**Hand-over after the customer visit**

The customer is a group of fabrication shops that MIG-weld steel brackets and small frames. They run their own machines, and their own fitters repair them. They want a complete arc welding cell: a six-axis robot arm and a tilt-and-turn positioner on one platform. Plan for 200 cells a year.

**Work**
- Arm: 6 kg at the wrist, torch included. The wrist reaches at least 1,300 mm from the arm's turning axis, and the torch repeats within 0.1 mm.
- Positioner: 125 kg of work and fixture, with its centre 150 mm above the table. It tilts at least 120° each way and turns a full circle.
- Fixtures up to 450 mm across, held by M12 screws. The level table is at most 1,150 mm above the floor.
- Welding at 250 A with 1.2 mm wire, among spatter and grinding dust.

**Place**
- At most 2.0 by 2.7 m and 1,300 kg. Cells get moved, so no floor anchors.
- The controller (three-phase 200 V) and the welding source stand alongside and come from others.

**What annoys them today**
- Welding current has pitted the bearings under their tables.
- Torch hoses catch on the work.
- After a drive is changed, a specialist has to reset the axis. Their own fitters must be able to do it with simple tools.
- Parts that wear in the current path must change without lifting the table off.

**Must fit what they own**
- Arm foot: 300 mm square, four M16 on a 260 mm square, two 12 mm dowels.
- Tool face: 62 mm spigot, 50 mm bore, eight M4 on a 56 mm circle, one 4 mm pin.

**Money and shop**
It sells in the middle of the market. Our trade is welded frames and machined castings. We cannot heat-treat castings, and any tooling has to pay for itself at 200 sets a year.

# The design

## Where arm and table must stand

The level table comes out 1,099 mm above the floor. The torch hangs 600 mm below the wrist centre, so the wrist works from 1,699 mm upward. The table's centre is 1,132 mm from the turning axis, or 977 mm from the shoulder.

The links are 614 mm and √(640² + 200²) = 670 mm, together 1,284 mm. With the arm's foot on the deck, the shoulder would be at 570 mm and the wrist would need √(977² + 1,129²) = 1,493 mm. That is out of reach. A 790 mm riser puts the shoulder at 1,360 mm, and the need falls to 1,034 mm. With 710 mm the wrist would still reach, at 1,063 mm, but the forearm would have 80 mm less room over the table when the shoulder swings it down.

## Four choices that shape the cell

| Question | Taken | Rejected | Why |
|---|---|---|---|
| Hose to the torch | inside forearm and wrist | along the outside | an outside hose swings where the work is |
| Table support | headstock and tailstock | one overhung arm | overhung, 125 kg at 196 mm puts 240 N m of bending on the tilt reducer |
| Shoulder weight | larger drive | spring balancer | one more wearing part to service |
| Current off the table | ring and brushes | flexing cable | a heavy cable would twist through 400° |

## A hose past a drive that is not hollow

The roll motor and its strain-wave unit sit in line behind the forearm. The 22 mm hose enters from above, in front of them, through a split nylon port. It bends once into a 45 mm bore tube.

The shaft between drive and forearm is therefore a crank with one offset web. The web's flanks lie 30° from its middle plane. At ±150° of roll one flank is parallel to the hose and 12 mm from the axis. The hose's radius is 11 mm, which leaves 1 mm.

The bend and twist motors lie across the forearm, and belts on the outside of the fork's legs drive bend and twist. The last twist gear is split and sprung, so small loads do not rattle through its backlash.

## Eight axes against their loads

Link masses are estimates: lower arm and elbow 17 kg each, forearm 14 kg, wrist 3 kg. The 6 kg tool is taken 250 mm from the wrist centre.

| Axis | Needs, N m | Rated, N m |
|---|---|---|
| Turn | acceleration only | 412, peak 1,029 |
| Shoulder | stretched level: (17×0.3 + 40×0.614) × 9.81 + 148 = 439 | 412, peak 1,029 |
| Elbow | (17×0.05 + 14×0.47 + 3×0.70 + 6×0.92) × 9.81 = 148 | 245 |
| Roll, bend | (6×0.25 + 3×0.05) × 9.81 = 16 | 27, 26 |
| Twist | holds 6 kg up to 88 mm off its axis | 5.2 |
| Tilt | 125 × 9.81 × 0.334 = 410, plus table and cradle: about 555, to be tested | 650 |
| Table | holds 125 kg 336 mm off centre; the rim is at 270 | 412 |

Turn, shoulder, tilt and table share one 1.5 kW motor: 4.8 × 126 = 605 N m before losses, or 4.8 × 171 = 821 at the tilt. The three wrist motors are also alike, so eight axes need three kinds of spare motor. All have brakes and absolute encoders. The cycloidal reducers' own bearings carry turn, shoulder and elbow.

## Keeping 250 A out of the gearing

The steel faceplate lies on 2 mm of laminate, with insulating bushes and ceramic dowels. Six copper posts, pressed into the faceplate, pass through the hub with 3 mm of air around them and hold a copper ring in two halves. Two 32 mm brushes carry 250 / (2 × 8.0) = 15.6 A/cm². The return cable leaves through the tail trunnion's 38 mm bore, on the tilt axis, where it only twists.

## Materials and how they are formed

| Family | Material | Process and what it asks |
|---|---|---|
| Deck | S355, 12 mm | laser, in two plates |
| Beams, riser, stand | S235 | sawn section and laser-cut plate, welded; seats faced afterwards |
| Arm base, bed, stocks, cradle, table hub | grey iron | sand cast and milled; 1° draft |
| Five arm links | A356, T6 by the foundry | cored sand castings |
| Roll shaft | ductile iron | sand cast, turned |
| Twist gears, tool flange | 42CrMo4 | turned; gears hobbed and hardened |
| Faceplate | S235 | cut, faced on both sides |
| Clamps, combs, port, hose tube | PA12 | sintered, so no tooling |
| Rear cap, elbow box | PC-ABS | moulded, each in a plain two-part tool |
| Insulators | phenolic laminate | turned or routed |
| Ring, posts | copper | laser, turned |

Patterns are chosen where hollow links save weight; that they and the moulds pay at 200 sets a year isn't shown yet. The two mouldings need no slides.

Motors, reducers, rolling bearings, mitre gears, belts, brushes, collision sensor and wire drive are bought.

## Cables that roll

The turn covers 340°. Four cables lie in two opposed loops round the base's pedestal, bending at 50 mm radius, and each bend travels half as far as the head. The radius is 3.1 times the diameter of the 16 mm cables, where moving cables commonly ask about 7.5, so the bend must be wider or the cables thinner. Shoulder and elbow have free loops outside, held by clamps on the lower arm. The wrist's leads roll round the roll motor's cup, then run inside the crank's web, apart from the hose.

## Building it and putting it right later

1. Weld platform, riser and stand; face the seats; bolt riser and stand down.
2. Join base and turning head with their cables, and set them on the riser.
3. Add lower arm, elbow, roll shaft and forearm, then wrist, belts and covers, and last the torch with its hose.
4. Build headstock, cradle and tailstock on the bed. Shims bring the tailstock's bore to height.
5. Fit the table and, from below, its brushes.

Every axis has notches or holes that accept a gauge pin only at zero. A brush comes out from under the cradle once its braid is unscrewed and its circlip is off. The copper ring comes off in halves, one at a time and on the side away from the brushes: the table is turned until each screw stands over a hole in the cradle, and each half's middle screw is undone last. The new half goes on before the other comes off, or the brushes would spring up into the empty place and catch the ring's edge.

## Against the brief

| Target | Verdict |
|---|---|
| 6 kg with torch | met at elbow and wrist; stretched level, the shoulder needs about 439 N m, over its rated 412 but far under its peak, so long work there is missed: the shoulder needs a reducer rated above 439 N m or lighter links, then a test; until then the controller keeps the shoulder's average over each job within 412. Even at the 1,300 mm asked, with lower arm and torch level and the forearm sloping down, it needs about 291 + (17 × 0.08 + 14 × 0.41 + 3 × 0.56 + 6 × 0.78) × 9.81 = 423 |
| Reach 1,300 mm | met: 155 + 1,284 = 1,439 mm |
| Repeat within 0.1 mm | to be tested |
| 125 kg at 150 mm | met on the estimate: 555 of 650 N m |
| Tilt 120°, full turn | met: ±135° and ±200°. The bare table's rim swings at 327 mm, so a bed 335 mm below the axis would do for it, but a 450 mm fixture more than about 70 mm high would meet the bed or its eye bolts first. At 120° such a fixture needs the axis at least (225 + 248 × cos 60°) / sin 60° = 403 mm above the bed, 248 being half the bed's width. The stocks carry it at 415 mm, and the eye bolts come out after lifting |
| 450 mm fixtures, M12 | met: 540 mm plate, twelve M12 threads |
| Table at most 1,150 mm up | met: 1,099 mm |
| 2.0 × 2.7 m, 1,300 kg | met: 1.75 × 2.40 m, about 1,137 kg estimated, without the guard, which isn't in the model yet; its place and mass have to be added |
| No anchors | met: 1,137 × 9.81 × 0.75 = 8.4 kN m of weight against roughly 3 kN m from the arm |
| 250 A, 1.2 mm wire | met on ratings: torch drive 280 A, brushes 160 A each; the hose package has no rating yet and must be chosen for 250 A; heating to be tested |
| Current kept off bearings | insulated by 2 mm of laminate and 3 mm of air, but not shown with grinding dust in the gaps or an M12 screw driven through the plate: a dust shield and stops for the screws must be drawn; resistance to be tested |
| Hose clear of the work | met from elbow to torch, where it is open only between the fork's legs; its loops beside and behind the arm stay outside |
| Spatter and dust | seals fitted, with metal covers near the arc; to be tested |
| Zero with simple tools | met by the gauge pins, but the bend axis needs its left cover off, and a fixture 400 mm or more across hides the table's pin hole; the controller's maker must confirm that fitters can store the zero |
| Wear parts with table on | met for the brushes and the copper ring. A ring in one piece would need the table off, so it is split in two and hangs from posts that stay fixed to the faceplate, its screws reached through a hole in the cradle. The 4 mm halves leave by the 9 mm gap between cradle and table skirt; that leaves 9 − 4 = 5 mm of air, and is to be tried on the first castings |
| Arm foot, tool face | met: 300 mm square, four M16 on 260 mm, two 12 mm dowels; 62 mm spigot, 50 mm bore, eight M4 on 56 mm, one 4 mm pin. Where dowels and pin stand has to be asked of the buyer |
| Price | not costed; parts, labour and tooling have to be summed before release |

Weak spots, the first three still open:
- The turning head's shoulder plate sees an estimated 46 MPa either way on 15 MPa steady, against a fatigue limit near 60. It depends on the foundry's T6. A crack there would drop the arm, and 60 / 46 = 1.3, less still with the steady 15, is too little for a casting, so the plate's root must be thicker; how much has to be worked out, and the head gets heavier.
- The hose bends at about 80 mm radius in a wrist bent 90°, and tighter at 135°, so it will wear there first. If its maker asks a larger radius, the hose must be suppler or the bend's range smaller.
- At both ends of the roll only 1 mm lies between hose and web, about as much as a sand casting can vary, so the web must be slimmer or its flanks milled, and the first castings must be checked for rubbing.
- The sprung gear holds its teeth together up to about 3.5 N m. Above that, backlash opens.
- Wide, tall fixtures still reach the bed beyond 120°, so they get their own limits in the controller.

The model that follows thickens the head's wall toward the crown, from about 10 mm low down to 11–14 mm at 280 mm up, to hold the plate's root. Whether that is enough, or the 50 mm plate must grow too, isn't worked out yet, and I will not release it before it is.

design.py (build123d, millimetres) builds the pieces and their assembly, and ends with product, the parts list, where each made piece names the folder of its shop programs. Its other words: bodies: what moves as one, the first standing still; joins: how the copies of a body hold; joints: a tree, each at 0 in the pose drawn; couples: gears, screws, belts and cables; cables: drawn only; order: each copy with the way it comes from, and how far; show: about six seconds of the product at work; yearly: how many are made in a year; spec: the ratings, loads, sizes and flows of such a product; drives: what moves each axis; tools: tool points with their payload. Part 1 of 5:

FILE: design.py
"""Arc welding cell: a six-axis hollow-wrist arm on a riser and a tilt-rotate positioner on a stand, on one platform.

Each link of the arm has its origin on its own axis, with X forward, Y to the arm's left and Z up when the axis is at zero.
"""
import functools
import math
from bisect import bisect
from collections import defaultdict, namedtuple
from itertools import accumulate

from build123d import *


DRAFT, STOCK, LEAD_IN, SLIP, BEARING_FIT, SHRINK_FIT = 1.0, 3, 0.6, 0.04, 0.01, 0.08
PITCH = {3: 0.5, 4: 0.7, 5: 0.8, 6: 1.0, 8: 1.25, 10: 1.5, 12: 1.75, 16: 2.0, 20: 2.5}
TAP_DRILL = {3: 2.5, 4: 3.3, 5: 4.2, 6: 5.0, 8: 6.8, 10: 8.5, 12: 10.2, 16: 14.0, 20: 17.5}
CLEARANCE = {3: 3.4, 4: 4.5, 5: 5.5, 6: 6.6, 8: 9, 10: 11, 12: 13.5, 16: 18}
COUNTERBORE = {3: 6.5, 4: 8, 5: 10, 6: 12, 8: 15, 10: 18, 12: 28, 16: 30}
DRILL_POINT = 140


# ---------------------------------------------------------------- Faces, patterns and machined features

def top(z, x=0, y=0):
    return Plane((x, y, z), (1, 0, 0), (0, 0, 1))


def front(x, y=0, z=0):
    return Plane((x, y, z), (0, 1, 0), (1, 0, 0))


def right(y, x=0, z=0):
    return Plane((x, y, z), (1, 0, 0), (0, -1, 0))


def opposite(plane, behind=0):
    """The face that looks the other way, so far behind this one."""
    return Plane(plane.origin - plane.z_dir * behind, plane.x_dir, -plane.z_dir)


def bottom(*place):
    return opposite(top(*place))


def rear(*place):
    return opposite(front(*place))


def left(*place):
    return opposite(right(*place))


def flipped(points):
    """The same points or corners, as the opposite face sees them."""
    return [(u, -v, *rest) for u, v, *rest in reversed(points)]


def ring(circle, count, start=0):
    angles = [math.radians(start + 360 * k / count) for k in range(count)]
    return [(circle / 2 * math.cos(a), circle / 2 * math.sin(a)) for a in angles]


def grid(us, vs):
    return [(u, v) for u in us for v in vs]


def both(size, about=0):
    return about - size, about + size


def oblong(u0, u1, v0, v1, r):
    """An outline is a list of corners (centre u, centre v, radius), anticlockwise; a hollow corner has a negative radius."""
    return [(u0 + r, v0 + r, r), (u1 - r, v0 + r, r), (u1 - r, v1 - r, r), (u0 + r, v1 - r, r)]


def disc(d, u=0, v=0):
    return [(u, v, d / 2)]


def tangents(corners, grow=0.0):
    """The straight line from each corner of an outline to the next."""
    lines = []
    for (au, av, ar), (bu, bv, br) in zip(corners, [*corners[1:], corners[0]]):
        out = math.atan2(bv - av, bu - au) - math.acos((ar - br) / math.hypot(bu - au, bv - av))
        lines.append([(u + (r + grow) * math.cos(out), v + (r + grow) * math.sin(out)) for u, v, r in ((au, av, ar), (bu, bv, br))])
    return lines


CENTRE = [(0, 0)]
Facing = namedtuple("Facing", "at us vs stock", defaults=[2 * STOCK])
Seat = namedtuple("Seat", "at d depth cored above lead", defaults=[0, 0, LEAD_IN])
BackFace = namedtuple("BackFace", "at d width through")  # a face inside a wall, cut by a disc that comes through the wall's bore
Pocket = namedtuple("Pocket", "at corners depth above", defaults=[0])
Holes = namedtuple("Holes", "at points d depth kind above", defaults=["through", 0])
Turned = namedtuple("Turned", "start outside inside chamfer", defaults=[(), LEAD_IN])  # steps: (diameter, up to z)


class Screws(namedtuple("Screws", "at points d length grip head", defaults=["Cap screw"])):
    """A set of screws. at: the joint face, looking toward the heads; grip: from there to under the heads."""

    def tapped(self, through=0):
        if through:
            return Holes(self.at, self.points, self.d, through, "tapped through")
        return Holes(self.at, self.points, self.d, math.ceil(self.length - self.grip + 2 * PITCH[self.d]), "tapped")

    def cleared(self, beyond=0):
        return Holes(opposite(self.at), flipped(self.points), CLEARANCE[self.d], self.grip + beyond)

    def sunk(self, depth, above=0):
        face = self.at.offset(self.grip + depth)
        return [Holes(face, self.points, COUNTERBORE[self.d], depth, "flat", above), Holes(face.offset(-depth), self.points, CLEARANCE[self.d], self.grip)]

    def on(self, face):
        return self._replace(at=face)


def within(frame, plane):
    return Plane(frame.location * plane.location)


def radial(radius, angle, z):
    """The face that looks away from the Z axis at that angle."""
    return Plane(Rot(0, 0, angle) * front(radius, 0, z).location)


GAUGE_PIN, CLOCK_DOWEL, SMALL_DOWEL, DOWEL_FIT = 6, (6, 12), (4, 10), 0.015  # m6 in H7


def zero_notch(at, floor, angle, depth, width=GAUGE_PIN):
    """A gauge pin lies in the notches of two links only when their axis is at zero. floor: the radius at which the notch ends."""
    return Pocket(at, [(*ring(2 * floor + width + out, 1, angle)[0], width / 2) for out in (0, 16)], depth, 1)


def dowel_hole(at, points, dowel=CLOCK_DOWEL, spare=1):
    """For the half of a dowel that stands out of the other piece."""
    return Holes(at, points, dowel[0], dowel[1] / 2 + spare, "reamed blind")


# ---------------------------------------------------------------- Axes and pose

SHOULDER_OUT, SHOULDER_UP, LOWER_ARM, ELBOW_UP, FOREARM, WRIST = 155, 450, 614, 200, 640, 100
SHOULDER_POSE, ELBOW_POSE, BEND_POSE = -30, -30, -90
DECK_TOP, RISER_HEIGHT, ARM_PLACE = 120, 790, (-48, 640)
POSITIONER_PLACE, POSITIONER_TURN = (12, -905), 24
TILT_HEIGHT, TABLE_BACK = 795, 460  # a 450 mm fixture tilted 120 degrees passes the bed's edge

# ---------------------------------------------------------------- Motors and reducers, to catalogue sizes

Servo = namedtuple("Servo", "name bought side corners flange pilot spigot circle screw body length cap shaft reach grams")
LARGE = Servo("Large motor", "AC servomotor 130 mm 200 V 1.5 kW 4.8 N m, short shaft, 24 V brake, absolute encoder", 130, 165, 12, 110, 6, 145, 8, 140, 180, 78, 22, 40, 8200)
MEDIUM = Servo("Elbow motor", "AC servomotor 100 mm 200 V 1 kW 3.2 N m, short shaft, 24 V brake, absolute encoder", 100, 132, 12, 95, 5, 115, 8, 116, 146, 70, 22, 40, 4800)
SMALL = Servo("Wrist motor", "AC servomotor 40 mm 200 V 150 W 0.48 N m, short keyed shaft with seal and tapped end, 24 V brake, absolute encoder", 40, 53, 5, 30, 2.5, 46, 3, 100, 125, 38, 8, 21, 800)
MOTOR_KEY, KEY_PROUD = 6, 2.5
SMALL_SHOULDER = (10, 8)  # diameter, and how far from the wrist motor's face it ends
KEY, KEY_SUNK, KEYWAY = (3, 8), 1.8, 1.4  # DIN 6885 A 3 x 3 x 8, as on the 8 mm shafts of servomotors
END_WASHER = (3.2, 12, 1)

Cycloid = namedtuple("Cycloid", "name bought d flange circle screw pilot body out_d out out_circle out_screw o_ring out_o_ring ratio grams")
RV42 = Cycloid("Large reducer", "cycloidal reducer RV-42N-126", 159, 20, 148, 6, 136, 38, 118, 46, 90, 10, 130, 72, 126, 6300)
RV25 = Cycloid("Elbow reducer", "cycloidal reducer RV-25N-126", 133, 20, 123, 5, 113, 35, 94, 42, 70, 8, 107, 52, 126, 3800)
RV80 = Cycloid("Tilt reducer", "cycloidal reducer RV-80N-171", 189, 20, 174, 8, 160, 44, 140, 52, 100, 10, 154, 80, 171, 9300)
CASE_SPIGOT, CASE_SCREWS, CARRIER_SCREWS, CARRIER_SPIGOT, CARRIER_GRIP, CARRIER_THREAD = 20, 16, 9, 4, 18, 22
DRIVE_WALL, O_RING_CORD, O_RING_GAP, OUT_CORD, OUT_GAP = 50, 2.5, 2, 2, 1.6
GEAR_SLEEVE, GEAR_STEM, GEAR_FROM, GEAR_NECK, GEAR_TO = 32, 18, -42, -4, 28
INPUT_SEAL, INPUT_SEAL_DEPTH = (GEAR_SLEEVE, 47, 7), 20  # bore, outside, width
GREASE_PORT, GREASE_BEHIND, GREASE_IN = 8, 33, 33  # thread; the way passes so far behind the case's face, and turns toward it so far in

WAVE_BOUGHT, WAVE_RATIO = "strain wave reducer CSG-17-80-2UH with crossed-roller bearing", 80
WAVE_D, WAVE_FLANGE, WAVE_PILOT, WAVE_BORE, WAVE_OUT_D, WAVE_OUT, WAVE_SPIGOT = 79, 10, 63, 42, 40, 25, 2
WAVE_BOLTS, WAVE_OUT_BOLTS = ring(71, 8, 22.5), ring(27, 6)
WAVE_CASE = Turned(-WAVE_FLANGE, [(WAVE_D - SLIP, 0), (WAVE_PILOT - SLIP, 22)], [(WAVE_BORE, 14), (50, 20), (WAVE_BORE, 22)], 0.4)
FLEXSPLINE = Turned(-8, [(WAVE_BORE - 0.1, 14.05), (49.9, 19.95), (WAVE_OUT_D - SLIP, WAVE_OUT)], [(40, 13), (10, WAVE_OUT)], 0.3)
GENERATOR_END = 6
WAVE_GENERATOR = Turned(-8, [(39.9, 0), (18, GENERATOR_END)], [(SMALL.shaft, GENERATOR_END)], 0.3)
WAVE_O_RING, WAVE_GROOVE = (56, 1.5), (55.4, 59.6, 1.2)  # in the back of the circular spline
VENT = (3, 5)  # a set screw, taken out while grease goes in at the middle of the output


def end_screw(hub_end):
    """Draws a keyed hub against the shoulder of an 8 mm shaft, which ends a little short of the hub's end."""
    return Screws(hub_end, CENTRE, 3, 8, END_WASHER[2], "Button screw")


def case_screws(rv, at=Plane.XY):
    return Screws(at, ring(rv.circle, CASE_SCREWS, 180 / CASE_SCREWS), rv.screw, 35, rv.flange)


def carrier_screws(rv, at=Plane.XY, plate=0):
    return Screws(at.offset(rv.out), ring(rv.out_circle, CARRIER_SCREWS, -90), rv.out_screw, 35 + plate, CARRIER_GRIP + plate)


def carrier_dowel(rv):
    """Between two of the screws, so that the link fits one way only."""
    return ring(rv.out_circle, 1, 180 / CARRIER_SCREWS - 90)


def motor_screws(motor, at=Plane.XY, length=25):
    return Screws(opposite(at), ring(motor.circle, 4, 45), motor.screw, length, motor.flange)


def housing_cuts(rv, motor, at):
    """A wall with the reducer's case on one side, and the seal and motor on the other."""
    back, pocket = opposite(at, DRIVE_WALL), CASE_SPIGOT + O_RING_GAP
    return [Seat(at, rv.pilot, pocket), case_screws(rv, at).tapped(),
            Seat(back, motor.pilot, motor.spigot + 1), Seat(back.offset(-motor.spigot - 1), INPUT_SEAL[1], INPUT_SEAL_DEPTH - motor.spigot - 1),
            Seat(back.offset(-INPUT_SEAL_DEPTH), GEAR_SLEEVE + 6, DRIVE_WALL - pocket - INPUT_SEAL_DEPTH + 1, lead=0),
            motor_screws(motor, at.offset(-DRIVE_WALL)).tapped()]


def carrier_seats(rv, at):
    """The pilot, the recess for the O-ring inside the screws, and the dowel's hole."""
    return [Seat(opposite(at.offset(rv.out - CARRIER_SPIGOT)), rv.out_d, CARRIER_SPIGOT), Seat(opposite(at.offset(rv.out)), rv.out_o_ring + 2 * OUT_CORD, OUT_GAP, lead=0),
            dowel_hole(opposite(at.offset(rv.out)), flipped(carrier_dowel(rv)))]


def spot_face(at, d, cored=0, above=2 * STOCK):
    return Seat(at, d, 0, cored, above, 0)


def grease_port(at, drive):
    """From the nipple to the floor of the reducer's pocket, inside its O-ring."""
    pocket, turn = CASE_SPIGOT + O_RING_GAP, drive.to_local_coords(at.offset(-GREASE_IN).origin)
    return [Holes(at.offset(1), CENTRE, 15, 1, "flat", 2), Holes(at, CENTRE, GREASE_PORT, 12, "tapped"), Holes(at, CENTRE, 6, GREASE_IN + 5, "flat"),
            Holes(drive.offset(-pocket), [(turn.X, turn.Y)], 5, GREASE_BEHIND - pocket)]


# One drive mount serves the turning axis and the table; the tilt's takes a larger reducer
Mount = namedtuple("Mount", "name rv flange")
DRIVE_MOUNT, TILT_MOUNT = Mount("Drive mount", RV42, 14), Mount("Tilt mount", RV80, 24)
MOUNT_D, MOUNT_PILOT, MOUNT_SUNK = 214, 176, 8.5


def mount_blank(mount):
    return Turned(-DRIVE_WALL, [(MOUNT_PILOT - 2 * SLIP, -mount.flange), (MOUNT_D, 0)],
                  [(LARGE.pilot, LARGE.spigot + 1 - DRIVE_WALL), (INPUT_SEAL[1], INPUT_SEAL_DEPTH - DRIVE_WALL), (GEAR_SLEEVE + 6, -CASE_SPIGOT - O_RING_GAP), (mount.rv.pilot, 0)])


def mount_screws(mount, at=Plane.XY):
    return Screws(at.offset(-mount.flange), ring(195, 8, 22.5), 8, mount.flange + 6, mount.flange - MOUNT_SUNK)


def mount_cuts(mount):
    return [case_screws(mount.rv).tapped(), *mount_screws(mount).sunk(MOUNT_SUNK), motor_screws(LARGE, top(-DRIVE_WALL)).tapped(), MOUNT_PORTS]


# Grease passes through the whole reducer, between this port, with its slanted way under the O-ring, and one in the middle of the output
MOUNT_PORTS, MOUNT_WAY, MOUNT_WAY_SLANT = Holes(bottom(-DRIVE_WALL), ring(152, 1), GREASE_PORT, 14, "tapped"), 33, 58
MOUNT_WAYS = [Holes(Plane(Pos(x, 0, MOUNT_PORTS.depth - DRIVE_WALL) * Rot(0, math.copysign(MOUNT_WAY_SLANT, -x), 0)).offset(MOUNT_WAY), CENTRE, 4, MOUNT_WAY) for x, _ in MOUNT_PORTS.points]
TILT_ZERO = MOUNT_D / 2 - 1  # the gauge pin slides along the tilt mount's notch into the cradle
DRIVE_MOUNT_CUTS, TILT_MOUNT_CUTS = mount_cuts(DRIVE_MOUNT), [zero_notch(top(0), TILT_ZERO - GAUGE_PIN / 2, 0, TILT_MOUNT.flange + 0.5), *mount_cuts(TILT_MOUNT)]

# ---------------------------------------------------------------- Platform, riser and stand

DECK_WIDTH, DECK_LENGTH, DECK_PLATE, DECK_SEAM = 1750, 2400, 12, 240
BEAM, END_BEAM, BEAM_INSET = (50, 100, 5), 1360, 35  # width, height, wall
LONG_BEAM_X, CROSS_BEAM_YS = 590, (-480, 340, 940)
LONG_BEAM, CROSS_BEAM = DECK_LENGTH - 2 * BEAM_INSET - BEAM[0], 2 * LONG_BEAM_X - BEAM[0]
FEET, FOOT_THREAD, FOOT_BOSS_HEIGHT = grid(both(DECK_WIDTH / 2 - 42), both(DECK_LENGTH / 2 - 50)), 20, 45
FOOT_BOSS = Turned(0, [(49, FOOT_BOSS_HEIGHT)], [(FOOT_THREAD, 22), (24, FOOT_BOSS_HEIGHT)])
FOOT_PAD, FOOT_CONE, FOOT_HEIGHT = 76, 24, 95
FIXTURE_HOLES, FOOT_HOLE = grid(both(750), range(-520, 881, 200)) + grid(both(570), (-90, 290)) + grid(both(830), both(45, DECK_SEAM)), 16

RISER_COLUMN, RISER_PLATE = (240, 240, 8), 20
RISER_FOOT, RISER_TOP, RISER_VENT = oblong(-225, 225, -250, 250, 10), oblong(-155, 155, -155, 155, 10), 100
RISER_WASHER = (13, 24, 2.5)
RISER_BOLTS = Screws(top(0), grid(both(190), (-200, 0, 200)), 12, 35, RISER_PLATE + RISER_WASHER[2], "Hex bolt")
HOSE, HOSE_BEND, HARNESS, SQUEEZE = 22, 150, 16, 1  # a clamp's seats are so much under the hose or cable that it grips
HOLDER_HALF, HOLDER_BORE, HOLDER_COVER = (50, 30, 18), 21.3, 3  # DIN 3015-1 size 3, on riser and turning head
HOSE_SCREWS = Screws(top(0), grid(both(16.5), [0]), 6, 50, 2 * HOLDER_HALF[2] + HOLDER_COVER)
RISER_HOLDER = top(RISER_COLUMN[1] / 2, 150 - RISER_HEIGHT / 2)
RISER_COLUMN_CUTS = [HOSE_SCREWS.on(RISER_HOLDER).tapped(RISER_COLUMN[2])]

STAND_WIDTH, STAND_LENGTH, STAND_HEIGHT = 600, 980, 260
STAND_TUBE, STAND_STRIP, STAND_FOOT_PLATE = (60, 60, 5), 15, 8
LEG_X, LEG_YS = (STAND_WIDTH - STAND_TUBE[0]) / 2, (STAND_TUBE[0] / 2, STAND_LENGTH / 2, STAND_LENGTH - STAND_TUBE[0] / 2)
LEG, CROSS_RAIL, SIDE_RAIL = STAND_HEIGHT - STAND_STRIP - STAND_FOOT_PLATE, STAND_WIDTH - 2 * STAND_TUBE[0], LEG_YS[1] - LEG_YS[0] - STAND_TUBE[0]
LOW_RAIL_Z, HIGH_RAIL_Z, STAND_FOOT = 46, 200, oblong(-36, 104, -36, 36, 4)
STAND_BOLT = Screws(top(0), [(80, 0)], 12, 20, STAND_FOOT_PLATE, "Hex bolt")
JUNCTION_BOX, JUNCTION_PLACE = (180, 130, 60), (10, 400)
JUNCTION_SCREWS = Screws(top(0), grid(both(JUNCTION_BOX[0] / 2 + 10), [0]), 6, 12, 3)
GLANDS, GLAND_THREAD, GLAND_PITCH, GLAND_Z = {16: (19, 24), 20: (24, 27), 25: (29, 30)}, 8, 1.5, 34  # thread: across, long
JUNCTION_GLANDS = {"tilt power": (right(-JUNCTION_BOX[1] / 2, -56, GLAND_Z), 25), "tilt encoder": (right(-JUNCTION_BOX[1] / 2, -16, GLAND_Z), 16),
                   "table power": (left(JUNCTION_BOX[1] / 2, -56, GLAND_Z), 25), "table encoder": (left(JUNCTION_BOX[1] / 2, -16, GLAND_Z), 16),
                   "supply power": (rear(-JUNCTION_BOX[0] / 2, -34, GLAND_Z), 25), "supply encoder": (rear(-JUNCTION_BOX[0] / 2, 34, GLAND_Z), 25),
                   "earth": (left(JUNCTION_BOX[1] / 2, 50, GLAND_Z), 16)}
LUG, POSITIONER_LEADS = 1, (14, 10)  # power and encoder
DECK_EARTH = Screws(top(0), [(50, 190)], 6, 12, LUG)

RISER = Pos(*ARM_PLACE, DECK_TOP)
COLUMN = RISER * Pos(0, 0, RISER_HEIGHT / 2) * Rot(0, -90, 0)
POSITIONER = Pos(*POSITIONER_PLACE, DECK_TOP) * Rot(0, 0, POSITIONER_TURN)
STAND_FEET = [POSITIONER * Pos(x, y) * Rot(0, 0, 0 if x > 0 else 180) for x, y in grid(both(LEG_X), LEG_YS)]
JUNCTION = POSITIONER * Pos(*JUNCTION_PLACE)


def on_deck(frames, screws):
    return [tuple((frame * Pos(*point)).position)[:2] for frame in frames for point in screws.points]


Plate = namedtuple("Plate", "corners thickness windows cuts", defaults=[(), ()])


def screw_holes(screws):
    return [disc(CLEARANCE[screws.d], *point) for point in screws.points]


def deck_plate(y0, y1, *more):
    feet, bolts = ([(x, y) for x, y in points if y0 < y < y1] for points in (FEET, FIXTURE_HOLES + on_deck([RISER], RISER_BOLTS) + on_deck(STAND_FEET, STAND_BOLT)))
    return Plate(oblong(*both(DECK_WIDTH / 2), y0, y1, 6), DECK_PLATE, [disc(FOOT_HOLE, *foot) for foot in feet], [Holes(top(DECK_PLATE), bolts, STAND_BOLT.d, DECK_PLATE, "tapped through"), *more])


DECK = deck_plate(-DECK_LENGTH / 2, DECK_SEAM, Holes(top(DECK_PLATE), on_deck([JUNCTION], JUNCTION_SCREWS) + on_deck([JUNCTION], DECK_EARTH), JUNCTION_SCREWS.d, DECK_PLATE, "tapped through"))
REAR_DECK = deck_plate(DECK_SEAM, DECK_LENGTH / 2)

# ---------------------------------------------------------------- Base

BASE_SIDE, BASE_PLATE, BASE_D, BASE_WALL, BASE_TOP, HEAD_UNDER = 300, 24, 290, 8, 178, 180
BASE_BOLTS = Screws(top(0), grid(both(130), both(130)), 16, 40, BASE_PLATE - 2)
BASE_DOWELS, DOWEL = grid([135], both(95)), (12, 30)
TURN_DRIVE = bottom(HEAD_UNDER)
PEDESTAL_D, PEDESTAL_BORE, PEDESTAL_TOP = 134, 114, HEAD_UNDER - RV42.out + CARRIER_SPIGOT
BASE_FLOOR, BOX_REAR, BOX_WIDTH, BOX_HEIGHT, BOX_WALL = 14, -245, 200, 150, 14
STOP_SCREW, STOP_LUG = Screws(TURN_DRIVE, [(154, 0)], 12, 16, 0), oblong(-164, -136, -8, 8, 4)  # the screw's head meets the lug 3 degrees past the range
TURN_ZERO, SHOULDER_ZERO, ELBOW_ZERO, ROLL_ZERO, TWIST_ZERO = (158, 180), (85, 0), (73, 180), (65, 0), (43, 120)  # the zero notches' floor and angle
NOTCH = 10
PANEL = Plane((BOX_REAR, 0, BOX_HEIGHT / 2), (0, -1, 0), (-1, 0, 0))
PANEL_SHEET, GASKET, GASKET_FITTED = 10, 1.5, 1.25
PANEL_SCREWS = Screws(top(0), grid(both(BOX_WIDTH / 2 - 8), (-60, 0, 60)), 5, 20, PANEL_SHEET, "Button screw")
SOCKET_US, SOCKET_CUTOUT, SOCKET_BODY, PLUG_HEIGHT = (-58, -6), (35, 86), (43, 93, 28), 52  # size 16 B heavy-duty connectors
SOCKET_SCREWS = Screws(top(0), grid(both(16), both(51.5)), 4, 10, 4)
SOCKET_FLANGE, SOCKET_WINDOW = oblong(*both(SOCKET_BODY[0] / 2), *both(SOCKET_BODY[1] / 2 + 10), 4), oblong(*both(SOCKET_CUTOUT[0] / 2), *both(SOCKET_CUTOUT[1] / 2), 3)
BOARD_SIZE, BOARD_THICKNESS, BOARD_PLACE, STANDOFF, STANDOFF_STUD = (56, 76), 1.6, (52, 19), 12, 5
BOARD_HOLES = grid(both(23), both(33))
BATTERY, BATTERY_PLACE = (36, 30, 60), (52, -42)
BATTERY_SCREWS = Screws(top(0), grid(both(25), [0]), 3, 8, 3)
HARNESS_V, LEAD_V, BACKUP_U, COMB_STAND, COMB = -20, 20, 6, 20, 10
HEAD_LEADS, MOTOR_LEAD, LOOP_BEND = (16, 10), 12, 50  # power (7 x 1.5 mm2 and two brake pairs) and encoders of turn and shoulder; one motor's power
BASE_COMB_SCREWS = Screws(top(0), grid([sum(SOCKET_US) / 2], both(24)), 4, 12, 7)
PANEL_EARTH, PANEL_EARTH_AT = Screws(top(0), CENTRE, 4, 6, LUG), bottom(0, SOCKET_US[0] + 6, -56).rotated((0, 0, 90))
BASE_EARTH, BASE_EARTH_AT, EARTH_BOSS = Screws(top(0), CENTRE, 6, 12, LUG), top(BASE_FLOOR + 4, -94, 14).rotated((0, 0, 230)), 20
# Four cables roll in two opposed loops, whose bends travel half as far as the head: 85 degrees each way, on legs of 88 and more
WAY_RADIUS, WAY_D, LOOP_LANES = 122, 25, (121, 95)  # the lanes' radii
LOOP_TURN, LOOP_ANCHOR, LOOP_WAYS = 35, 130, (147, 161)  # degrees to each side of the front: the bends, the clamps on the floor, and each lane's hole in the head
TRACK_MIDDLE, TRACK_SPAN, TRACK_FLOOR, TRACK_HEIGHT, TRACK_RIB, LOOP_CLAMP = 68, 135, 4, 12, 3, (16, 10)  # middle and span: degrees
TRACK_RADIUS, CLAMP_WASHER = sum(LOOP_LANES) / 2, (6.4, 18, 1.6)
TRACKS, ANCHORS = ([top(BASE_FLOOR).rotated((0, 0, angle)) for angle in both(off)] for off in (TRACK_MIDDLE, LOOP_ANCHOR))
TRACK_SCREWS = Screws(top(0), [ring(2 * TRACK_RADIUS, 1, angle)[0] for angle in both(40)], 5, 12, TRACK_FLOOR)
ANCHOR_SCREW = Screws(top(0), [(TRACK_RADIUS, 0)], 6, 35, TRACK_HEIGHT + LOOP_CLAMP[1] + CLAMP_WASHER[2])
ANCHOR_Z = BASE_FLOOR + TRACK_FLOOR + (HARNESS - SQUEEZE) / 2
# The turn reducer is filled from below, by a tube from a nipple on the connector box, and vents on top
GREASE_TUBE, GREASE_Z, TUBE_TAIL = 6, 72, (4, 12)
TURN_NIPPLE, TURN_INLET = right(-BOX_WIDTH / 2, -175, GREASE_Z), TURN_DRIVE.offset(RV42.out + CARRIER_GRIP)
BASE_WAYS = [Holes(TURN_NIPPLE, CENTRE, GREASE_PORT, BOX_WALL, "tapped through"), Holes(rear(-PEDESTAL_D / 2 - 2, 0, GREASE_Z), CENTRE, GREASE_TUBE + 2, 13)]
BASE_CUTS = [
    Facing(bottom(0), (BOX_REAR - 2 * STOCK, BASE_SIDE / 2 + STOCK), both(BASE_SIDE / 2 + STOCK)),
    Holes(bottom(0), BASE_DOWELS, DOWEL[0], BASE_PLATE, "reamed"),
    Holes(TURN_DRIVE.offset(RV42.out + CARRIER_GRIP + 2), carrier_screws(RV42).points + CENTRE, COUNTERBORE[RV42.out_screw], 2, "flat"),
    *[Holes(opposite(seat, BASE_FLOOR), flipped(screws.points), screws.d, BASE_FLOOR, "tapped through") for screws, seats in ((TRACK_SCREWS, TRACKS), (ANCHOR_SCREW, ANCHORS)) for seat in seats],
    Holes(opposite(BASE_EARTH_AT, BASE_EARTH_AT.origin.Z), CENTRE, BASE_EARTH.d, BASE_EARTH_AT.origin.Z + STOCK, "tapped through"),
    Facing(top(BASE_TOP), both(BASE_D / 2), both(BASE_D / 2)), spot_face(top(PEDESTAL_TOP), PEDESTAL_D + 6), *carrier_seats(RV42, TURN_DRIVE),
    carrier_screws(RV42, TURN_DRIVE).cleared(), BASE_BOLTS.sunk(2)[0], BASE_BOLTS.cleared(2), zero_notch(top(BASE_TOP), *TURN_ZERO, NOTCH + 2),
    Holes(opposite(TURN_INLET, CARRIER_GRIP), CENTRE, GREASE_PORT, CARRIER_GRIP, "tapped through"), Holes(BASE_EARTH_AT.offset(STOCK), CENTRE, EARTH_BOSS + 5, STOCK, "flat"),
    Facing(PANEL, both(BOX_WIDTH / 2 + 3), both(BOX_HEIGHT / 2 + 1)), PANEL_SCREWS.on(PANEL).tapped()]
CONNECTOR_PLATE = Plate(oblong(*both(BOX_WIDTH / 2 - 1), *both(BOX_HEIGHT / 2 - 2), 8), PANEL_SHEET,
                        [oblong(*both(SOCKET_CUTOUT[0] / 2, u), *both(SOCKET_CUTOUT[1] / 2), 3) for u in SOCKET_US],
                        [PANEL_SCREWS.cleared(), *[Holes(top(PANEL_SHEET, u), SOCKET_SCREWS.points, SOCKET_SCREWS.d, 6.5, "tapped") for u in SOCKET_US],
                         Holes(bottom(0, *BOARD_PLACE), BOARD_HOLES, 3, STANDOFF_STUD + 1, "tapped"), BATTERY_SCREWS.on(bottom(0, *BATTERY_PLACE)).tapped(),
                         BASE_COMB_SCREWS.on(bottom(0)).tapped(), PANEL_EARTH.on(PANEL_EARTH_AT).tapped()])
BOX_MOUTH = oblong(*both(BOX_WIDTH / 2 - BOX_WALL), *both(BOX_HEIGHT / 2 - BOX_WALL + 2), 6)
PANEL_GASKET = Plate(CONNECTOR_PLATE.corners, GASKET, [*screw_holes(PANEL_SCREWS), BOX_MOUTH])
RISER_FOOT_PLATE = Plate(RISER_FOOT, RISER_PLATE, [disc(RISER_VENT)], [RISER_BOLTS.cleared()])
RISER_TOP_PLATE = Plate(RISER_TOP, RISER_PLATE, [disc(RISER_VENT)],
                        [Facing(top(RISER_PLATE), both(BASE_SIDE / 2 + 7), both(BASE_SIDE / 2 + 7), 5),
                         BASE_BOLTS.on(top(RISER_PLATE)).tapped(RISER_PLATE), Holes(top(RISER_PLATE), BASE_DOWELS, DOWEL[0], RISER_PLATE, "reamed")])
STAND_FOOT_PAD = Plate(STAND_FOOT, STAND_FOOT_PLATE, [*screw_holes(STAND_BOLT), disc(12)])

# ---------------------------------------------------------------- Turning head

UPRIGHT = Plane((0, 0, 0), (0, 0, 1), (0, 1, 0))  # rows: height, rear, front, right, left, fullness, parting
HEAD_D, HEAD_RIM, HEAD_FLOOR, HUB_D, WELL_TOP = 324, 204, 220, 176, 384
HEAD_ROWS = [(198, -151, 151, -151, 151, 2, 0), (235, -147, 168, -142, 154, 2.1, 0), (280, -122, 194, -114, 150, 2.3, 0),
             (320, -70, 214, -80, 128, 2.4, 0), (382, 10, 228, -52, 96, 2.4, 0)]
HEAD_ROOM = [(HEAD_FLOOR, -139, 149, -137, 143, 2.05, 0), (250, -130, 165, -122, 143, 2.15, 0), (280, -108, 182, -101, 139, 2.3, 0),
             (342, -24, 200, -54, 104, 2.4, 0)]  # the wall thickens toward the crown, which holds the shoulder plate's root against twisting
HEAD_CROWN, HEAD_ROOM_CROWN = (28, "dome"), (22, "dome")
SHOULDER_PLATE = [(SHOULDER_OUT, SHOULDER_UP, HUB_D / 2), (150, 300, 36)]
SHOULDER_DRIVE = right(-DRIVE_WALL, SHOULDER_OUT, SHOULDER_UP)
CROWN_PAD, STOP_BOSS = oblong(92, 146, 360, 383, 6), oblong(130, 166, HEAD_UNDER - 4, 213, 4)
LIFTING_LUG, LUG_REACH = [(62, 228, 8), (104, 228, 8)], 158
BRACKET_PAD, BRACKET_Y, BRACKET_SHEET = oblong(-24, 24, 186, 242, 8), 170, 6
BRACKET_SCREWS = Screws(left(BRACKET_Y), flipped([(0, 200), (0, 228)]), 8, 20, BRACKET_SHEET)
LEAD_BOX, LEAD_BOX_AT = (76, 96, 58), right(BRACKET_Y, -108, 330)
LEAD_BOX_SCREWS = Screws(opposite(LEAD_BOX_AT), grid([0], both(30)), 5, 12, BRACKET_SHEET, "Button screw")
LEAD_GLANDS = {"base power": (left(LEAD_BOX[1] / 2, -16, 36), 25), "base encoder": (left(LEAD_BOX[1] / 2, 20, 41), 16),
               "turn power": (top(LEAD_BOX[2], -18, 28), 20), "turn encoder": (front(LEAD_BOX[0] / 2, 28, 40), 16),
               "shoulder power": (left(LEAD_BOX[1] / 2, 10, 14), 20), "shoulder encoder": (front(LEAD_BOX[0] / 2, 0, 18), 16)}
LEAD_BRACKET = Plate([(-16, 194, 8), (16, 194, 8), (16, 240, 8), (-74, 370, 8), (-142, 370, 8), (-142, 276, 8)], BRACKET_SHEET,
                     [disc(CLEARANCE[s.d], s.at.origin.X + u, s.at.origin.Z - v) for s in (BRACKET_SCREWS, LEAD_BOX_SCREWS) for u, v in s.points])
VENT_WINDOW = Pocket(right(-152), oblong(-36, 36, HEAD_FLOOR + 4, 280, 20), 56)  # a spanner reaches the turn reducer's grease outlet
HEAD_HOLDER = Plane((-56, -BRACKET_Y, 212), (0, 0, 1), (0, -1, 0))
HOLDER_PAD = oblong(*both(HOLDER_HALF[0] / 2 + 1), *both(HOLDER_HALF[1] / 2 + 1), 6)
SHOULDER_NIPPLE = top(SHOULDER_UP + HUB_D / 2 - 2, SHOULDER_OUT, GREASE_BEHIND - DRIVE_WALL)
HEAD_CUTS = [
    Facing(TURN_DRIVE, both(HEAD_D / 2 + 6), both(HEAD_D / 2 + 1)), Seat(TURN_DRIVE, MOUNT_D + 2, DRIVE_MOUNT.flange, MOUNT_PILOT - 8, lead=0),
    Seat(TURN_DRIVE.offset(-DRIVE_MOUNT.flange), MOUNT_PILOT, HEAD_FLOOR - HEAD_UNDER - DRIVE_MOUNT.flange + 1, MOUNT_PILOT - 8), mount_screws(DRIVE_MOUNT, TURN_DRIVE).tapped(),
    Holes(TURN_DRIVE, [ring(2 * WAY_RADIUS, 1, angle)[0] for way in LOOP_WAYS for angle in both(way)], WAY_D, 135, "flat"), STOP_SCREW.tapped(), zero_notch(TURN_DRIVE, *TURN_ZERO, NOTCH),
    spot_face(SHOULDER_DRIVE, HUB_D + 6, above=12), Pocket(opposite(SHOULDER_DRIVE, DRIVE_WALL), oblong(-100, 100, -100, LARGE.side / 2 + 2, 12), 0, STOCK + 0.5),
    *housing_cuts(RV42, LARGE, SHOULDER_DRIVE), zero_notch(SHOULDER_DRIVE, *SHOULDER_ZERO, NOTCH),
    Facing(HEAD_HOLDER, both(HOLDER_HALF[0] / 2 + 2), both(HOLDER_HALF[1] / 2 + 2)), HOSE_SCREWS.on(HEAD_HOLDER).tapped(), VENT_WINDOW,
    Facing(left(BRACKET_Y), (-25, 25), (-243, -185)), BRACKET_SCREWS.tapped(), *grease_port(SHOULDER_NIPPLE, SHOULDER_DRIVE)]

# ---------------------------------------------------------------- Lower arm

ARM_PARTING, SKIRT_GAP, HUB_WEB, ELBOW_HUB_D, ELBOW_CASE_Y = -118, 8, 32, 152, -85
ARM_ROWS = [(z, -half, half, outer, inner, n, ARM_PARTING) for z, half, outer, inner, n in [
    (20, 80, -124, -72, 4), (70, 78, -138, -74, 4), (130, 72, -168, -90, 3.6), (200, 66, -178, -98, 3.4),
    (320, 60, -178, -102, 3.4), (450, 58, -176, -103, 3.4), (530, 62, -168, -102, 3.6), (600, 68, -152, -101, 4)]]
ARM_ROOM = [(105, -62, 62, -142, -96, 3.4), (150, -57, 57, -160, -105, 3.2), (200, -53, 53, -166, -109, 3), (320, -47, 47, -166, -113, 3),
            (450, -45, 45, -164, -114, 3), (528, -48, 48, -157, -113, 3)]
ARM_HUBS = [(RV42, right(-DRIVE_WALL), HUB_D), (RV25, right(ELBOW_CASE_Y, 0, LOWER_ARM), ELBOW_HUB_D)]
LOAD_PLATE = 5
CORE_HOLES, CORE_HOLE, CORE_PLUG, CORE_PLUG_Y = (230, 340, 450), 45, (45, 7), -104
CLAMP_ZS, CLAMP_Y, CLAMP_WIDTH, CLAMP_SPAN = (160, 400), -184, 22, 34
CLAMP_APART, HARNESS_OUT, HOSE_OUT = 12, 20, 44
CLAMP_FOOT, CLAMP_EAR, CLAMP_REACH = 5, 8, CLAMP_SPAN + 9
CLAMP_SPLIT = [(17, CLAMP_FOOT), (4, HOSE_OUT), (-4, HOSE_OUT), (-17, CLAMP_FOOT)]  # wedge and saddle part through the middle of all three seats
CLAMP_SCREWS = Screws(top(0), grid(both(CLAMP_SPAN), [0]), 6, 25, CLAMP_FOOT + CLAMP_EAR + CLAMP_WASHER[2])
CLAMP_SEATS = [right(CLAMP_Y, 0, z) for z in CLAMP_ZS]


def load_plate(rv):
    """A steel ring that spreads the preload of the carrier's screws over the cast hub."""
    land = 2 * rv.out_screw + 4
    return Plate(disc(rv.out_circle + land), LOAD_PLATE, [disc(rv.out_circle - land), *screw_holes(carrier_screws(rv))])


def hub_cuts(rv, at, zero):
    """A hub whose skirt covers the reducer, bolted to the carrier from outside."""
    mouth, outer = opposite(at.offset(SKIRT_GAP)), at.offset(rv.out + HUB_WEB - 2)
    floor, recess = at.offset(rv.out + CARRIER_GRIP), HUB_WEB - 2 - CARRIER_GRIP
    return [Seat(mouth, rv.d + 4, rv.out - CARRIER_SPIGOT - SKIRT_GAP, above=1, lead=0), *carrier_seats(rv, at), zero_notch(mouth, *zero, NOTCH),
            spot_face(outer, rv.out_d + 4, above=30), Seat(outer, rv.out_d - 2, recess, lead=0),
            Holes(floor, carrier_screws(rv).points, CLEARANCE[rv.out_screw], CARRIER_GRIP), Holes(floor, CENTRE, GREASE_PORT, CARRIER_GRIP, "tapped through")]


LOWER_ARM_CUTS = [*[cut for (rv, at, _), zero in zip(ARM_HUBS, (SHOULDER_ZERO, ELBOW_ZERO)) for cut in hub_cuts(rv, at, zero)],
                  *[cut for seat in CLAMP_SEATS for cut in (Facing(seat, both(CLAMP_SPAN + 18), both(20)), CLAMP_SCREWS.on(seat).tapped())]]

# ---------------------------------------------------------------- Elbow and roll axis

ELBOW_DRIVE, ROLL = right(ELBOW_CASE_Y), front(0, 0, ELBOW_UP)
ELBOW_DRUM, ELBOW_COLLAR, MOTOR_ROOM = 160, 98, 138
NECK = Plane((0, 0, 0), (0, 0, 1), (1, 0, 0))  # rows: height, left, right, rear, front, fullness, parting
NECK_ROWS = [(10, -6, 82, -72, 72, 5, 0), (70, -16, 82, -62, 90, 4, 0), (130, -44, 78, -46, 128, 3, 0), (185, -66, 70, -38, 160, 2.6, 0)]
NECK_ROOM = [(84, -11, 71, -47, 84, 3.6, 0), (130, -33, 68, -36, 114, 3, 0), (175, -50, 56, -26, 138, 2.6, 0)]
BARREL_REAR, BARREL_FRONT, BARREL_D, BARREL_NOSE, BARREL_WALL = -45, 203, 154, 140, 9
ROLL_BEARING, ROLL_SEAL = (85, 110, 13), (85, 100, 9)
# The hose comes over the barrel from behind and bends once into the conduit tube. A split nylon port shuts the window, and lets the hose slide and twist as the wrist needs
HOSE_PORT, HOSE_SLANT, PORT_BOSS, PORT_LENGTH = top(ELBOW_UP + BARREL_D / 2 + 1, 85), 50, 32, 38
PORT_AXIS = Plane(Rot(0, HOSE_SLANT - 90, 0))
PORT_BORE, PORT_WIDTH, PORT_ENDS = HOSE + 1, 70, (-31, 47)
PORT_PLATE, PORT_SCREWS = oblong(*PORT_ENDS, *both(PORT_WIDTH / 2), 9), CLAMP_SCREWS._replace(points=grid((-20, 36), both(25.5)))
CONDUIT_WINDOW = Pocket(HOSE_PORT, oblong(-18, 38, -17, 17, 11), 18, 1)
BARREL_FLOOR = 70  # behind this, the barrel is closed toward the neck, and guides the rolling loop of the wrist's leads
TIE_XS, TIE_YS, TIE_DROP, TIE_BAND = (-6, 10), (-74.3, -37), 42, (2.5, 1)  # holds the fixed end of that loop to the barrel's wall
CUP_D, CUP_FLANGE, ROLL_WAVE_X = 100, 8, 44
ROLL_MOTOR_X, CUP_FACE = ROLL_WAVE_X + WAVE_GENERATOR.start - SMALL_SHOULDER[1], ROLL_WAVE_X - WAVE_FLANGE
CUP_SCREWS = Screws(opposite(ROLL.offset(BARREL_REAR)), ring(116, 6), 5, 20, CUP_FLANGE)
ROLL_WAVE_SCREWS = Screws(top(CUP_FACE), WAVE_BOLTS, 4, 20, WAVE_FLANGE)
CAP_FACE, CAP_D, CAP_TIP, CAP_LENGTH, CAP_WALL = BARREL_REAR - CUP_FLANGE, 148, 84, 62, 3
CAP_SCREWS = Screws(top(0), ring(135, 4, 45), 4, 10, 3.6)
CUP_FLOOR, CUP_VENT = 10, (24, 0)  # the motor is sunk in the floor
MOTOR_CUP = Turned(CAP_FACE, [(CAP_D, BARREL_REAR), (CUP_D - SLIP, BARREL_REAR + 18), (CUP_D - 4, CUP_FACE + 3)],
                   [(CUP_D - 14, CUP_FACE - CUP_FLOOR), (SMALL.corners + 7, ROLL_MOTOR_X), (SMALL.pilot, CUP_FACE - 1), (WAVE_O_RING[0] - 4, CUP_FACE), (WAVE_D, CUP_FACE + 3)])
MOTOR_CUP_CUTS = [ROLL_WAVE_SCREWS.tapped(CUP_FLOOR), Holes(top(CUP_FACE), [*motor_screws(SMALL).points, CUP_VENT], SMALL.screw, CUP_FACE - ROLL_MOTOR_X, "tapped through"),
                  Holes(bottom(CAP_FACE), CUP_SCREWS.points, CLEARANCE[CUP_SCREWS.d], CUP_FLANGE), CAP_SCREWS.on(bottom(CAP_FACE)).tapped(CUP_FLANGE),
                  Holes(rear(-CUP_D / 2), CENTRE, 25, 12, "flat")]
RETAINER, FLOAT = 11, 1  # the reducers locate roll, bend and tilt along their axes; each second bearing floats at least so far either way
RETAINER_SCREWS = Screws(top(0), ring(125, 6, 30), 5, 16, 5.5)
ROLL_RETAINER = Turned(-2, [(ROLL_BEARING[1] - SLIP, 0), (BARREL_NOSE - 1, RETAINER)], [(ROLL_BEARING[1] - 6, 0), (ROLL_SEAL[1] - 8, RETAINER - ROLL_SEAL[2]), (ROLL_SEAL[1], RETAINER)])
ROLL_RETAINER_CUTS = [*RETAINER_SCREWS.sunk(RETAINER - RETAINER_SCREWS.grip), zero_notch(top(RETAINER), ROLL_ZERO[0] - 1, ROLL_ZERO[1], RETAINER + 0.2, GAUGE_PIN + 2)]
ROLL_BEARING_X = BARREL_FRONT + ROLL_RETAINER.start - FLOAT - ROLL_BEARING[2]
ROOT_X, ROOT_SPIGOT, THROUGH_BORE = BARREL_FRONT + RETAINER + 1, 3, 52
CRANK_D, CRANK_REAR, WAIST = 108, ROLL_WAVE_X + WAVE_OUT - WAVE_SPIGOT, (83, 158)
CONDUIT_TUBE, TUBE_SEAT = (50, 2.5), 50.4  # outside and wall
# A funnel on the journal leads the hose in and braces the crank's web, a wedge that clears the hose at both ends of the roll
CRANK_FUNNEL = [(TUBE_SEAT / 2, WAIST[1]), (48, 129, 4), (60, 124)]
WEB, WEB_FILLETS = [(0, -32, 4), (-22, -70, 4), (22, -70, 4)], (7, 11)  # at the disc, and at the funnel
# The wrist's leads run inside the web and the journal's wall, apart from the hose: radius and diameter of each way, and the slot that joins them
WEB_WAY, ROOT_WAY, WAY_SLOT, WAY_WIDTH = (43, 11), (34, 11), (158, 168, ROLL_BEARING_X - 12.5), 13.2
ROLL_SHAFT = Turned(CRANK_REAR, [(CRANK_D, ROLL_BEARING_X - 4), (ROLL_BEARING[0] + 6, ROLL_BEARING_X), (ROLL_BEARING[0] + BEARING_FIT, ROOT_X - 1), (ROLL_BEARING[0] - SLIP, ROOT_X + ROOT_SPIGOT)],
                    [(WAVE_OUT_D, CRANK_REAR + WAVE_SPIGOT), (0, WAIST[1] - 2), (TUBE_SEAT, ROOT_X + ROOT_SPIGOT)])
CRANK_SCREWS = Screws(top(CRANK_REAR + WAVE_SPIGOT), WAVE_OUT_BOLTS, 5, 20, 12)
ROOT_SCREWS, ROOT_DOWEL = Screws(top(ROOT_X + ROOT_SPIGOT), ring(69, 6), 6, 35, 23), ring(69, 1, 90)
CRANK_NIPPLE = CRANK_SCREWS.at.offset(CRANK_SCREWS.grip)
ROLL_SHAFT_CUTS = [CRANK_SCREWS.cleared(2), Holes(opposite(CRANK_SCREWS.at), CENTRE, GREASE_PORT, CRANK_SCREWS.grip + 2, "tapped through"),
                   ROOT_SCREWS.tapped(), dowel_hole(ROOT_SCREWS.at, ROOT_DOWEL, spare=0), Holes(top(WAIST[0]), CENTRE, 40, 2, "flat"),
                   Holes(bottom(CRANK_REAR), [(0, WEB_WAY[0])], WEB_WAY[1], WAY_SLOT[0] - CRANK_REAR, "flat"),
                   Holes(ROOT_SCREWS.at, [(0, -ROOT_WAY[0])], ROOT_WAY[1], ROOT_X + ROOT_SPIGOT - WAY_SLOT[2], "flat"),
                   *[Pocket(right(-CRANK_D / 2), [(0, z, WAY_WIDTH / 2) for z in (start, WAY_SLOT[2])], CRANK_D / 2 - radius + d / 2 - 1)
                     for start, (radius, d) in zip(WAY_SLOT, (WEB_WAY, ROOT_WAY))]]
# The loop's moving leg lies on a drum behind the crank's disc, and dives through a gap in it into the web
DRUM_SCREWS = Screws(bottom(CRANK_REAR), flipped(ring(74, 3, 110)), 3, 10, 5)
LEAD_DRUM = Turned(CUP_FACE + 5, [(CUP_D - 4, CRANK_REAR)], [(WAVE_D + 3, CRANK_REAR - DRUM_SCREWS.grip), (WAVE_PILOT + 2, CRANK_REAR)])
DRUM_GAP = Pocket(top(CRANK_REAR), oblong(-10, 50, -60, -24, 4), 21)
ROLL_SHAFT_CUTS += [DRUM_SCREWS.tapped()]
ROLL_LOOP, ROLL_LOOP_BEND, WRIST_LEAD = (22, 30), 30, 4  # the bend's centre, along the axis and in degrees up from the left; it travels 75 degrees each way
SIDE_PAD_Y, SIDE_SHEET, SIDE_BOX_DEPTH, SIDE_WALL = -78, 6, 104, 3
SIDE_BOX = [(*corner, 26) for corner in ((46, 138), (144, 138), (144, 214), (6, 214), (6, 190))]
SIDE_PORT = (4, ELBOW_UP)
SIDE_PLATE_SCREWS = Screws(right(SIDE_PAD_Y), grid((34, 140), (ELBOW_UP - 22, ELBOW_UP + 10)), 5, 16, SIDE_SHEET, "Button screw")
SIDE_BOX_SCREWS = Screws(top(0), [(40, 126), (156, 127), (156, 225), (-6, 227)], 4, 10, 4.4)
SIDE_INLET = (95, 66)  # along the roll axis, and out from the plate
PLUG_BLOCK, PLUG_BLOCK_AT = (34, 26, 84), (100, 176)
PLUG_BLOCK_SCREWS = Screws(top(0), grid(both(23), [0]), 3, 8, 3)
SIDE_COMB_V, ELBOW_LEADS, HARNESS_APART = 118, [(87, 18, 8), (105, 32, 7)], 9.5  # leads: along, out, diameter
SIDE_COMB_SCREWS = Screws(top(0), grid(both(29, SIDE_INLET[0]), [SIDE_COMB_V + 16]), 4, 12, 6.5)

SIDE_PLATE = Plate(SIDE_BOX, SIDE_SHEET, [*screw_holes(SIDE_PLATE_SCREWS), disc(34, *SIDE_PORT)],
                   [*[screws.on(top(SIDE_SHEET)).tapped(SIDE_SHEET) for screws in (SIDE_BOX_SCREWS, SIDE_COMB_SCREWS)], PLUG_BLOCK_SCREWS.on(top(SIDE_SHEET, *PLUG_BLOCK_AT)).tapped(SIDE_SHEET)])
ELBOW_NIPPLE = bottom(2 - ELBOW_DRUM / 2, 0, ELBOW_CASE_Y + GREASE_BEHIND)
ELBOW_CUTS = [
    spot_face(ELBOW_DRIVE, ELBOW_DRUM + 4, RV25.pilot - 8), spot_face(opposite(ELBOW_DRIVE, DRIVE_WALL), MOTOR_ROOM - 2),
    *housing_cuts(RV25, MEDIUM, ELBOW_DRIVE), zero_notch(ELBOW_DRIVE, *ELBOW_ZERO, NOTCH), Holes(right(TIE_YS[0] - 3), grid(TIE_XS, [ELBOW_UP - TIE_DROP]), 5, 30, "flat"),
    Facing(right(SIDE_PAD_Y), (-30, 165), both(36, ELBOW_UP)), SIDE_PLATE_SCREWS.tapped(22), Seat(right(SIDE_PAD_Y, *SIDE_PORT), 34, 18),
    Facing(ROLL.offset(BARREL_FRONT), both(BARREL_D / 2), both(BARREL_D / 2)), Seat(ROLL.offset(BARREL_FRONT), ROLL_BEARING[1] + SLIP / 2, BARREL_FRONT - ROLL_BEARING_X + 10, CUP_D - 8),
    RETAINER_SCREWS.on(ROLL.offset(BARREL_FRONT)).tapped(), zero_notch(ROLL.offset(BARREL_FRONT), *ROLL_ZERO, NOTCH),
    spot_face(CUP_SCREWS.at, BARREL_D + 2, CUP_D - 8), Seat(CUP_SCREWS.at, CUP_D, 23, CUP_D - 8), CUP_SCREWS.tapped(22), *grease_port(ELBOW_NIPPLE, ELBOW_DRIVE),
    Facing(HOSE_PORT, (-120, 60), both(PORT_WIDTH / 2 + 5)), CONDUIT_WINDOW, PORT_SCREWS.on(HOSE_PORT).tapped(22)]

# ---------------------------------------------------------------- Forearm

FOREARM_ROWS = [(ROOT_X + 10, -62, 62, -62, 62, 2), (265, -63, 63, -62, 64, 2.2), (310, -70, 70, -58, 78, 2.8), (380, -75, 75, -52, 92, 3.6), (450, -75, 75, -48, 91, 3.6), (530, -66, 66, -36, 66, 3.2)]
FOREARM_ROOM = [(ROOT_X + 28, -54, 54, -54, 54, 2), (275, -56, 56, -54, 58, 2.3), (320, -64, 64, -50, 73, 2.9), (380, -68, 68, -45, 85, 3.6), (472, -66, 66, -38, 79, 3.5)]
ROOT_D, FORK_INNER, FORK_OUTER, FORK_ROOT, FORK_THREAD, BOSS_Y, BOSS_D = 136, 70, 78, 480, 11, -52, 98
FORK_SIDE = [(520, -340, -300), (FOREARM, 0, 54), (595, 260, -200), (455, 26, 58), (345, 26, 58)]
MOTOR_BAY, ROOT_OPENING = oblong(335, 473, 0, 76, 10), oblong(-42, 42, -37, 37, 28)  # a driver reaches the root's screws by the opening
PLUG_WINDOW = oblong(-39, 14, -36, 22, 11)  # under the cover on the far side of each motor, for the fingers that plug it in
# The hose runs in a tube from the roll shaft to the fork, where the tube's flange shuts the motor bay and the belt cases off from the arc
BULKHEAD, BULKHEAD_WALL, BULKHEAD_FROM, BELL_MOUTH = oblong(-48, 48, -42, 42, 12), 4, FORK_ROOT + GASKET_FITTED, (7, 17)
BULKHEAD_SCREWS = Screws(top(FORK_ROOT), grid(both(40), both(31)), 4, 12, GASKET_FITTED + BULKHEAD_WALL)
BULKHEAD_HOLES = BULKHEAD_SCREWS.on(front(FORK_ROOT)).tapped(8)
BULKHEAD_GASKET = Plate(BULKHEAD, GASKET, [*screw_holes(BULKHEAD_SCREWS), ROOT_OPENING])
COVER_HEIGHT, COVER_WALL, COVER_BOSS = 30, 4, 13
COVER_POINTS = [(294, 26), (410, -27), (410, 77), (560, -35), (560, 56), (FOREARM + 46, 0)]
BELT_PITCH, BELT_WIDTH, BELT_BACK, BELT_Y, PITCH_LINE, GROOVE, GROOVE_DEPTH = 5, 9, 1.7, 86.5, 0.57, 3.2, 2.1  # HTD 5M
PULLEY_WIDTH, PULLEY_FLANGE, PULLEY_HUB, MOTOR_RISE = 10, 1.8, (16, 4), 46
Belt = namedtuple("Belt", "length driver driven side")
BEND_BELT, TWIST_BELT = Belt(700, 30, 30, -1), Belt(550, 14, 44, 1)


def pulley_d(teeth):
    return round(teeth * BELT_PITCH / math.pi - 2 * PITCH_LINE, 2)


def motor_x(belt):
    """Where the belt's length puts the motor."""
    free, step = belt.length - (belt.driver + belt.driven) * BELT_PITCH / 2, (belt.driven - belt.driver) * BELT_PITCH / math.pi
    span = (free + math.sqrt(free ** 2 - 2 * step ** 2)) / 4
    return round(FOREARM - math.sqrt(span ** 2 - MOTOR_RISE ** 2), 1)


def fork_face(side, out=FORK_OUTER, x=0, z=0):
    return left(out, x, z) if side > 0 else right(-out, x, z)


def handed(side, points):
    return flipped(points) if side > 0 else points


def cover_screws(side):
    return Screws(top(0), handed(side, COVER_POINTS), 4, 20, 13)


def cover_cuts(side):
    return [Facing(bottom(0), (280, FOREARM + 60), both(90)), cover_screws(side).cleared(2), cover_screws(side).sunk(COVER_HEIGHT - cover_screws(side).grip)[0]]


def pulley_blank(teeth, driven):
    """A driven pulley is a bell over the bearings' hub, so that its belt runs nearly over the outer bearing."""
    rim, (hub, proud) = [(round(pulley_d(teeth)) + 6, 0), (pulley_d(teeth), PULLEY_WIDTH)], PULLEY_HUB
    if driven:
        return Turned(-PULLEY_FLANGE, [*rim, (hub, PULLEY_WIDTH + proud)], [(INPUT_HUB + 3, HUB_END + PULLEY_SHIM[2] - PULLEY_FACE), (SMALL.shaft, PULLEY_WIDTH + proud)], 0.3)
    return Turned(-proud, [(hub, -PULLEY_FLANGE), *rim], [(SMALL.shaft, PULLEY_WIDTH)], 0.3)


MOTOR_SHEET, TENSION = 3, 1.5
MOTOR_WAYS = [oblong(-23, 23, -22, 22, 7), oblong(-31, -10, -8, 8, 3.5)]  # for the motor, and for its sockets, which face the elbow
MOTOR_PLATE_SCREWS = Screws(top(0), grid(both(30), both(15)), 4, 10, MOTOR_SHEET, "Button screw")
MOTOR_PLATE = Plate(oblong(-37, 37, -22, 22, 4), MOTOR_SHEET,
                    [disc(SMALL.pilot + 0.2), *[[(u - TENSION, v, 2.25), (u + TENSION, v, 2.25)] for u, v in MOTOR_PLATE_SCREWS.points]],
                    [motor_screws(SMALL).on(top(MOTOR_SHEET)).tapped(MOTOR_SHEET)])
BEND_WAVE_Y, INPUT_BEARING, PIVOT_BEARING, CHEEK_Y, INPUT_HUB, HUB_END = -61, (8, 22, 7), (40, 52, 7), 68, 30, 91
SMALL_JOURNAL, INPUT_SEAT, INPUT_WAY = INPUT_BEARING[0] + 0.006, INPUT_BEARING[1] - BEARING_FIT, 18  # k5 and N6
BEND_DRIVE = left(BEND_WAVE_Y, FOREARM)
INPUT_CAP_FACE = BEARING_FLOOR = WAVE_FLANGE - BEND_WAVE_Y
BEARING_TOP, OUTER_BEARING = BEARING_FLOOR + INPUT_BEARING[2], HUB_END - INPUT_BEARING[2]
SNAP_RING, SHAFT_SEAL, GEAR_SHIM, PULLEY_SHIM = (19.4, 23, 1.2), (12, 22, 4), (8.1, 12, 1), (8.1, 12, 0.5)
SEAL_SLEEVE = Turned(BEARING_TOP, [(SHAFT_SEAL[0], OUTER_BEARING)], [(SMALL.shaft, OUTER_BEARING)], 0.3)


def snap_groove(size, z):
    """For a snap ring that stands on z."""
    return Seat(top(z + size[2] + 0.1), size[1], size[2] + 0.1, lead=0)


SNAP_GROOVE = snap_groove(SNAP_RING, BEARING_TOP)
BEND_WAVE_SCREWS = Screws(opposite(BEND_DRIVE), WAVE_BOLTS, 4, 25, FORK_OUTER + BEND_WAVE_Y)
CAP_STEP, VENT_RADIUS = (48, FORK_OUTER + 5.5), 18
CAP_VENT = front(CAP_STEP[0] / 2, 0, FORK_OUTER + 2.5)
INPUT_CAP = Turned(INPUT_CAP_FACE - 1.5, [(WAVE_BORE - SLIP, INPUT_CAP_FACE), (WAVE_D, FORK_OUTER), CAP_STEP, (INPUT_HUB, HUB_END)], [(INPUT_WAY, BEARING_FLOOR), (INPUT_SEAT, HUB_END)], 0.4)
INPUT_CAP_CUTS = [Holes(top(FORK_OUTER), WAVE_BOLTS, CLEARANCE[4], FORK_OUTER - INPUT_CAP_FACE), Holes(bottom(INPUT_CAP.start), [(VENT_RADIUS, 0)], 2, CAP_VENT.origin.Z - INPUT_CAP.start),
                  Holes(CAP_VENT, CENTRE, VENT[0], VENT[1] + 1.5, "tapped")]
TRUNNION_PILOT = 44
TRUNNION_SCREWS = Screws(top(FORK_OUTER), ring(56, 4, 45), 4, 10, 3, "Button screw")
WRIST_TRUNNION = Turned(CHEEK_Y - PIVOT_BEARING[2], [(PIVOT_BEARING[0] - SLIP / 2, CHEEK_Y + FLOAT), (TRUNNION_PILOT - SLIP, FORK_OUTER), (68, FORK_OUTER + TRUNNION_SCREWS.grip), (INPUT_HUB, HUB_END)],
                        [(30, BEARING_FLOOR - 2), (INPUT_WAY, BEARING_FLOOR), (INPUT_SEAT, HUB_END)], 0.4)
PULLEY_FACE = BELT_Y - 0.5
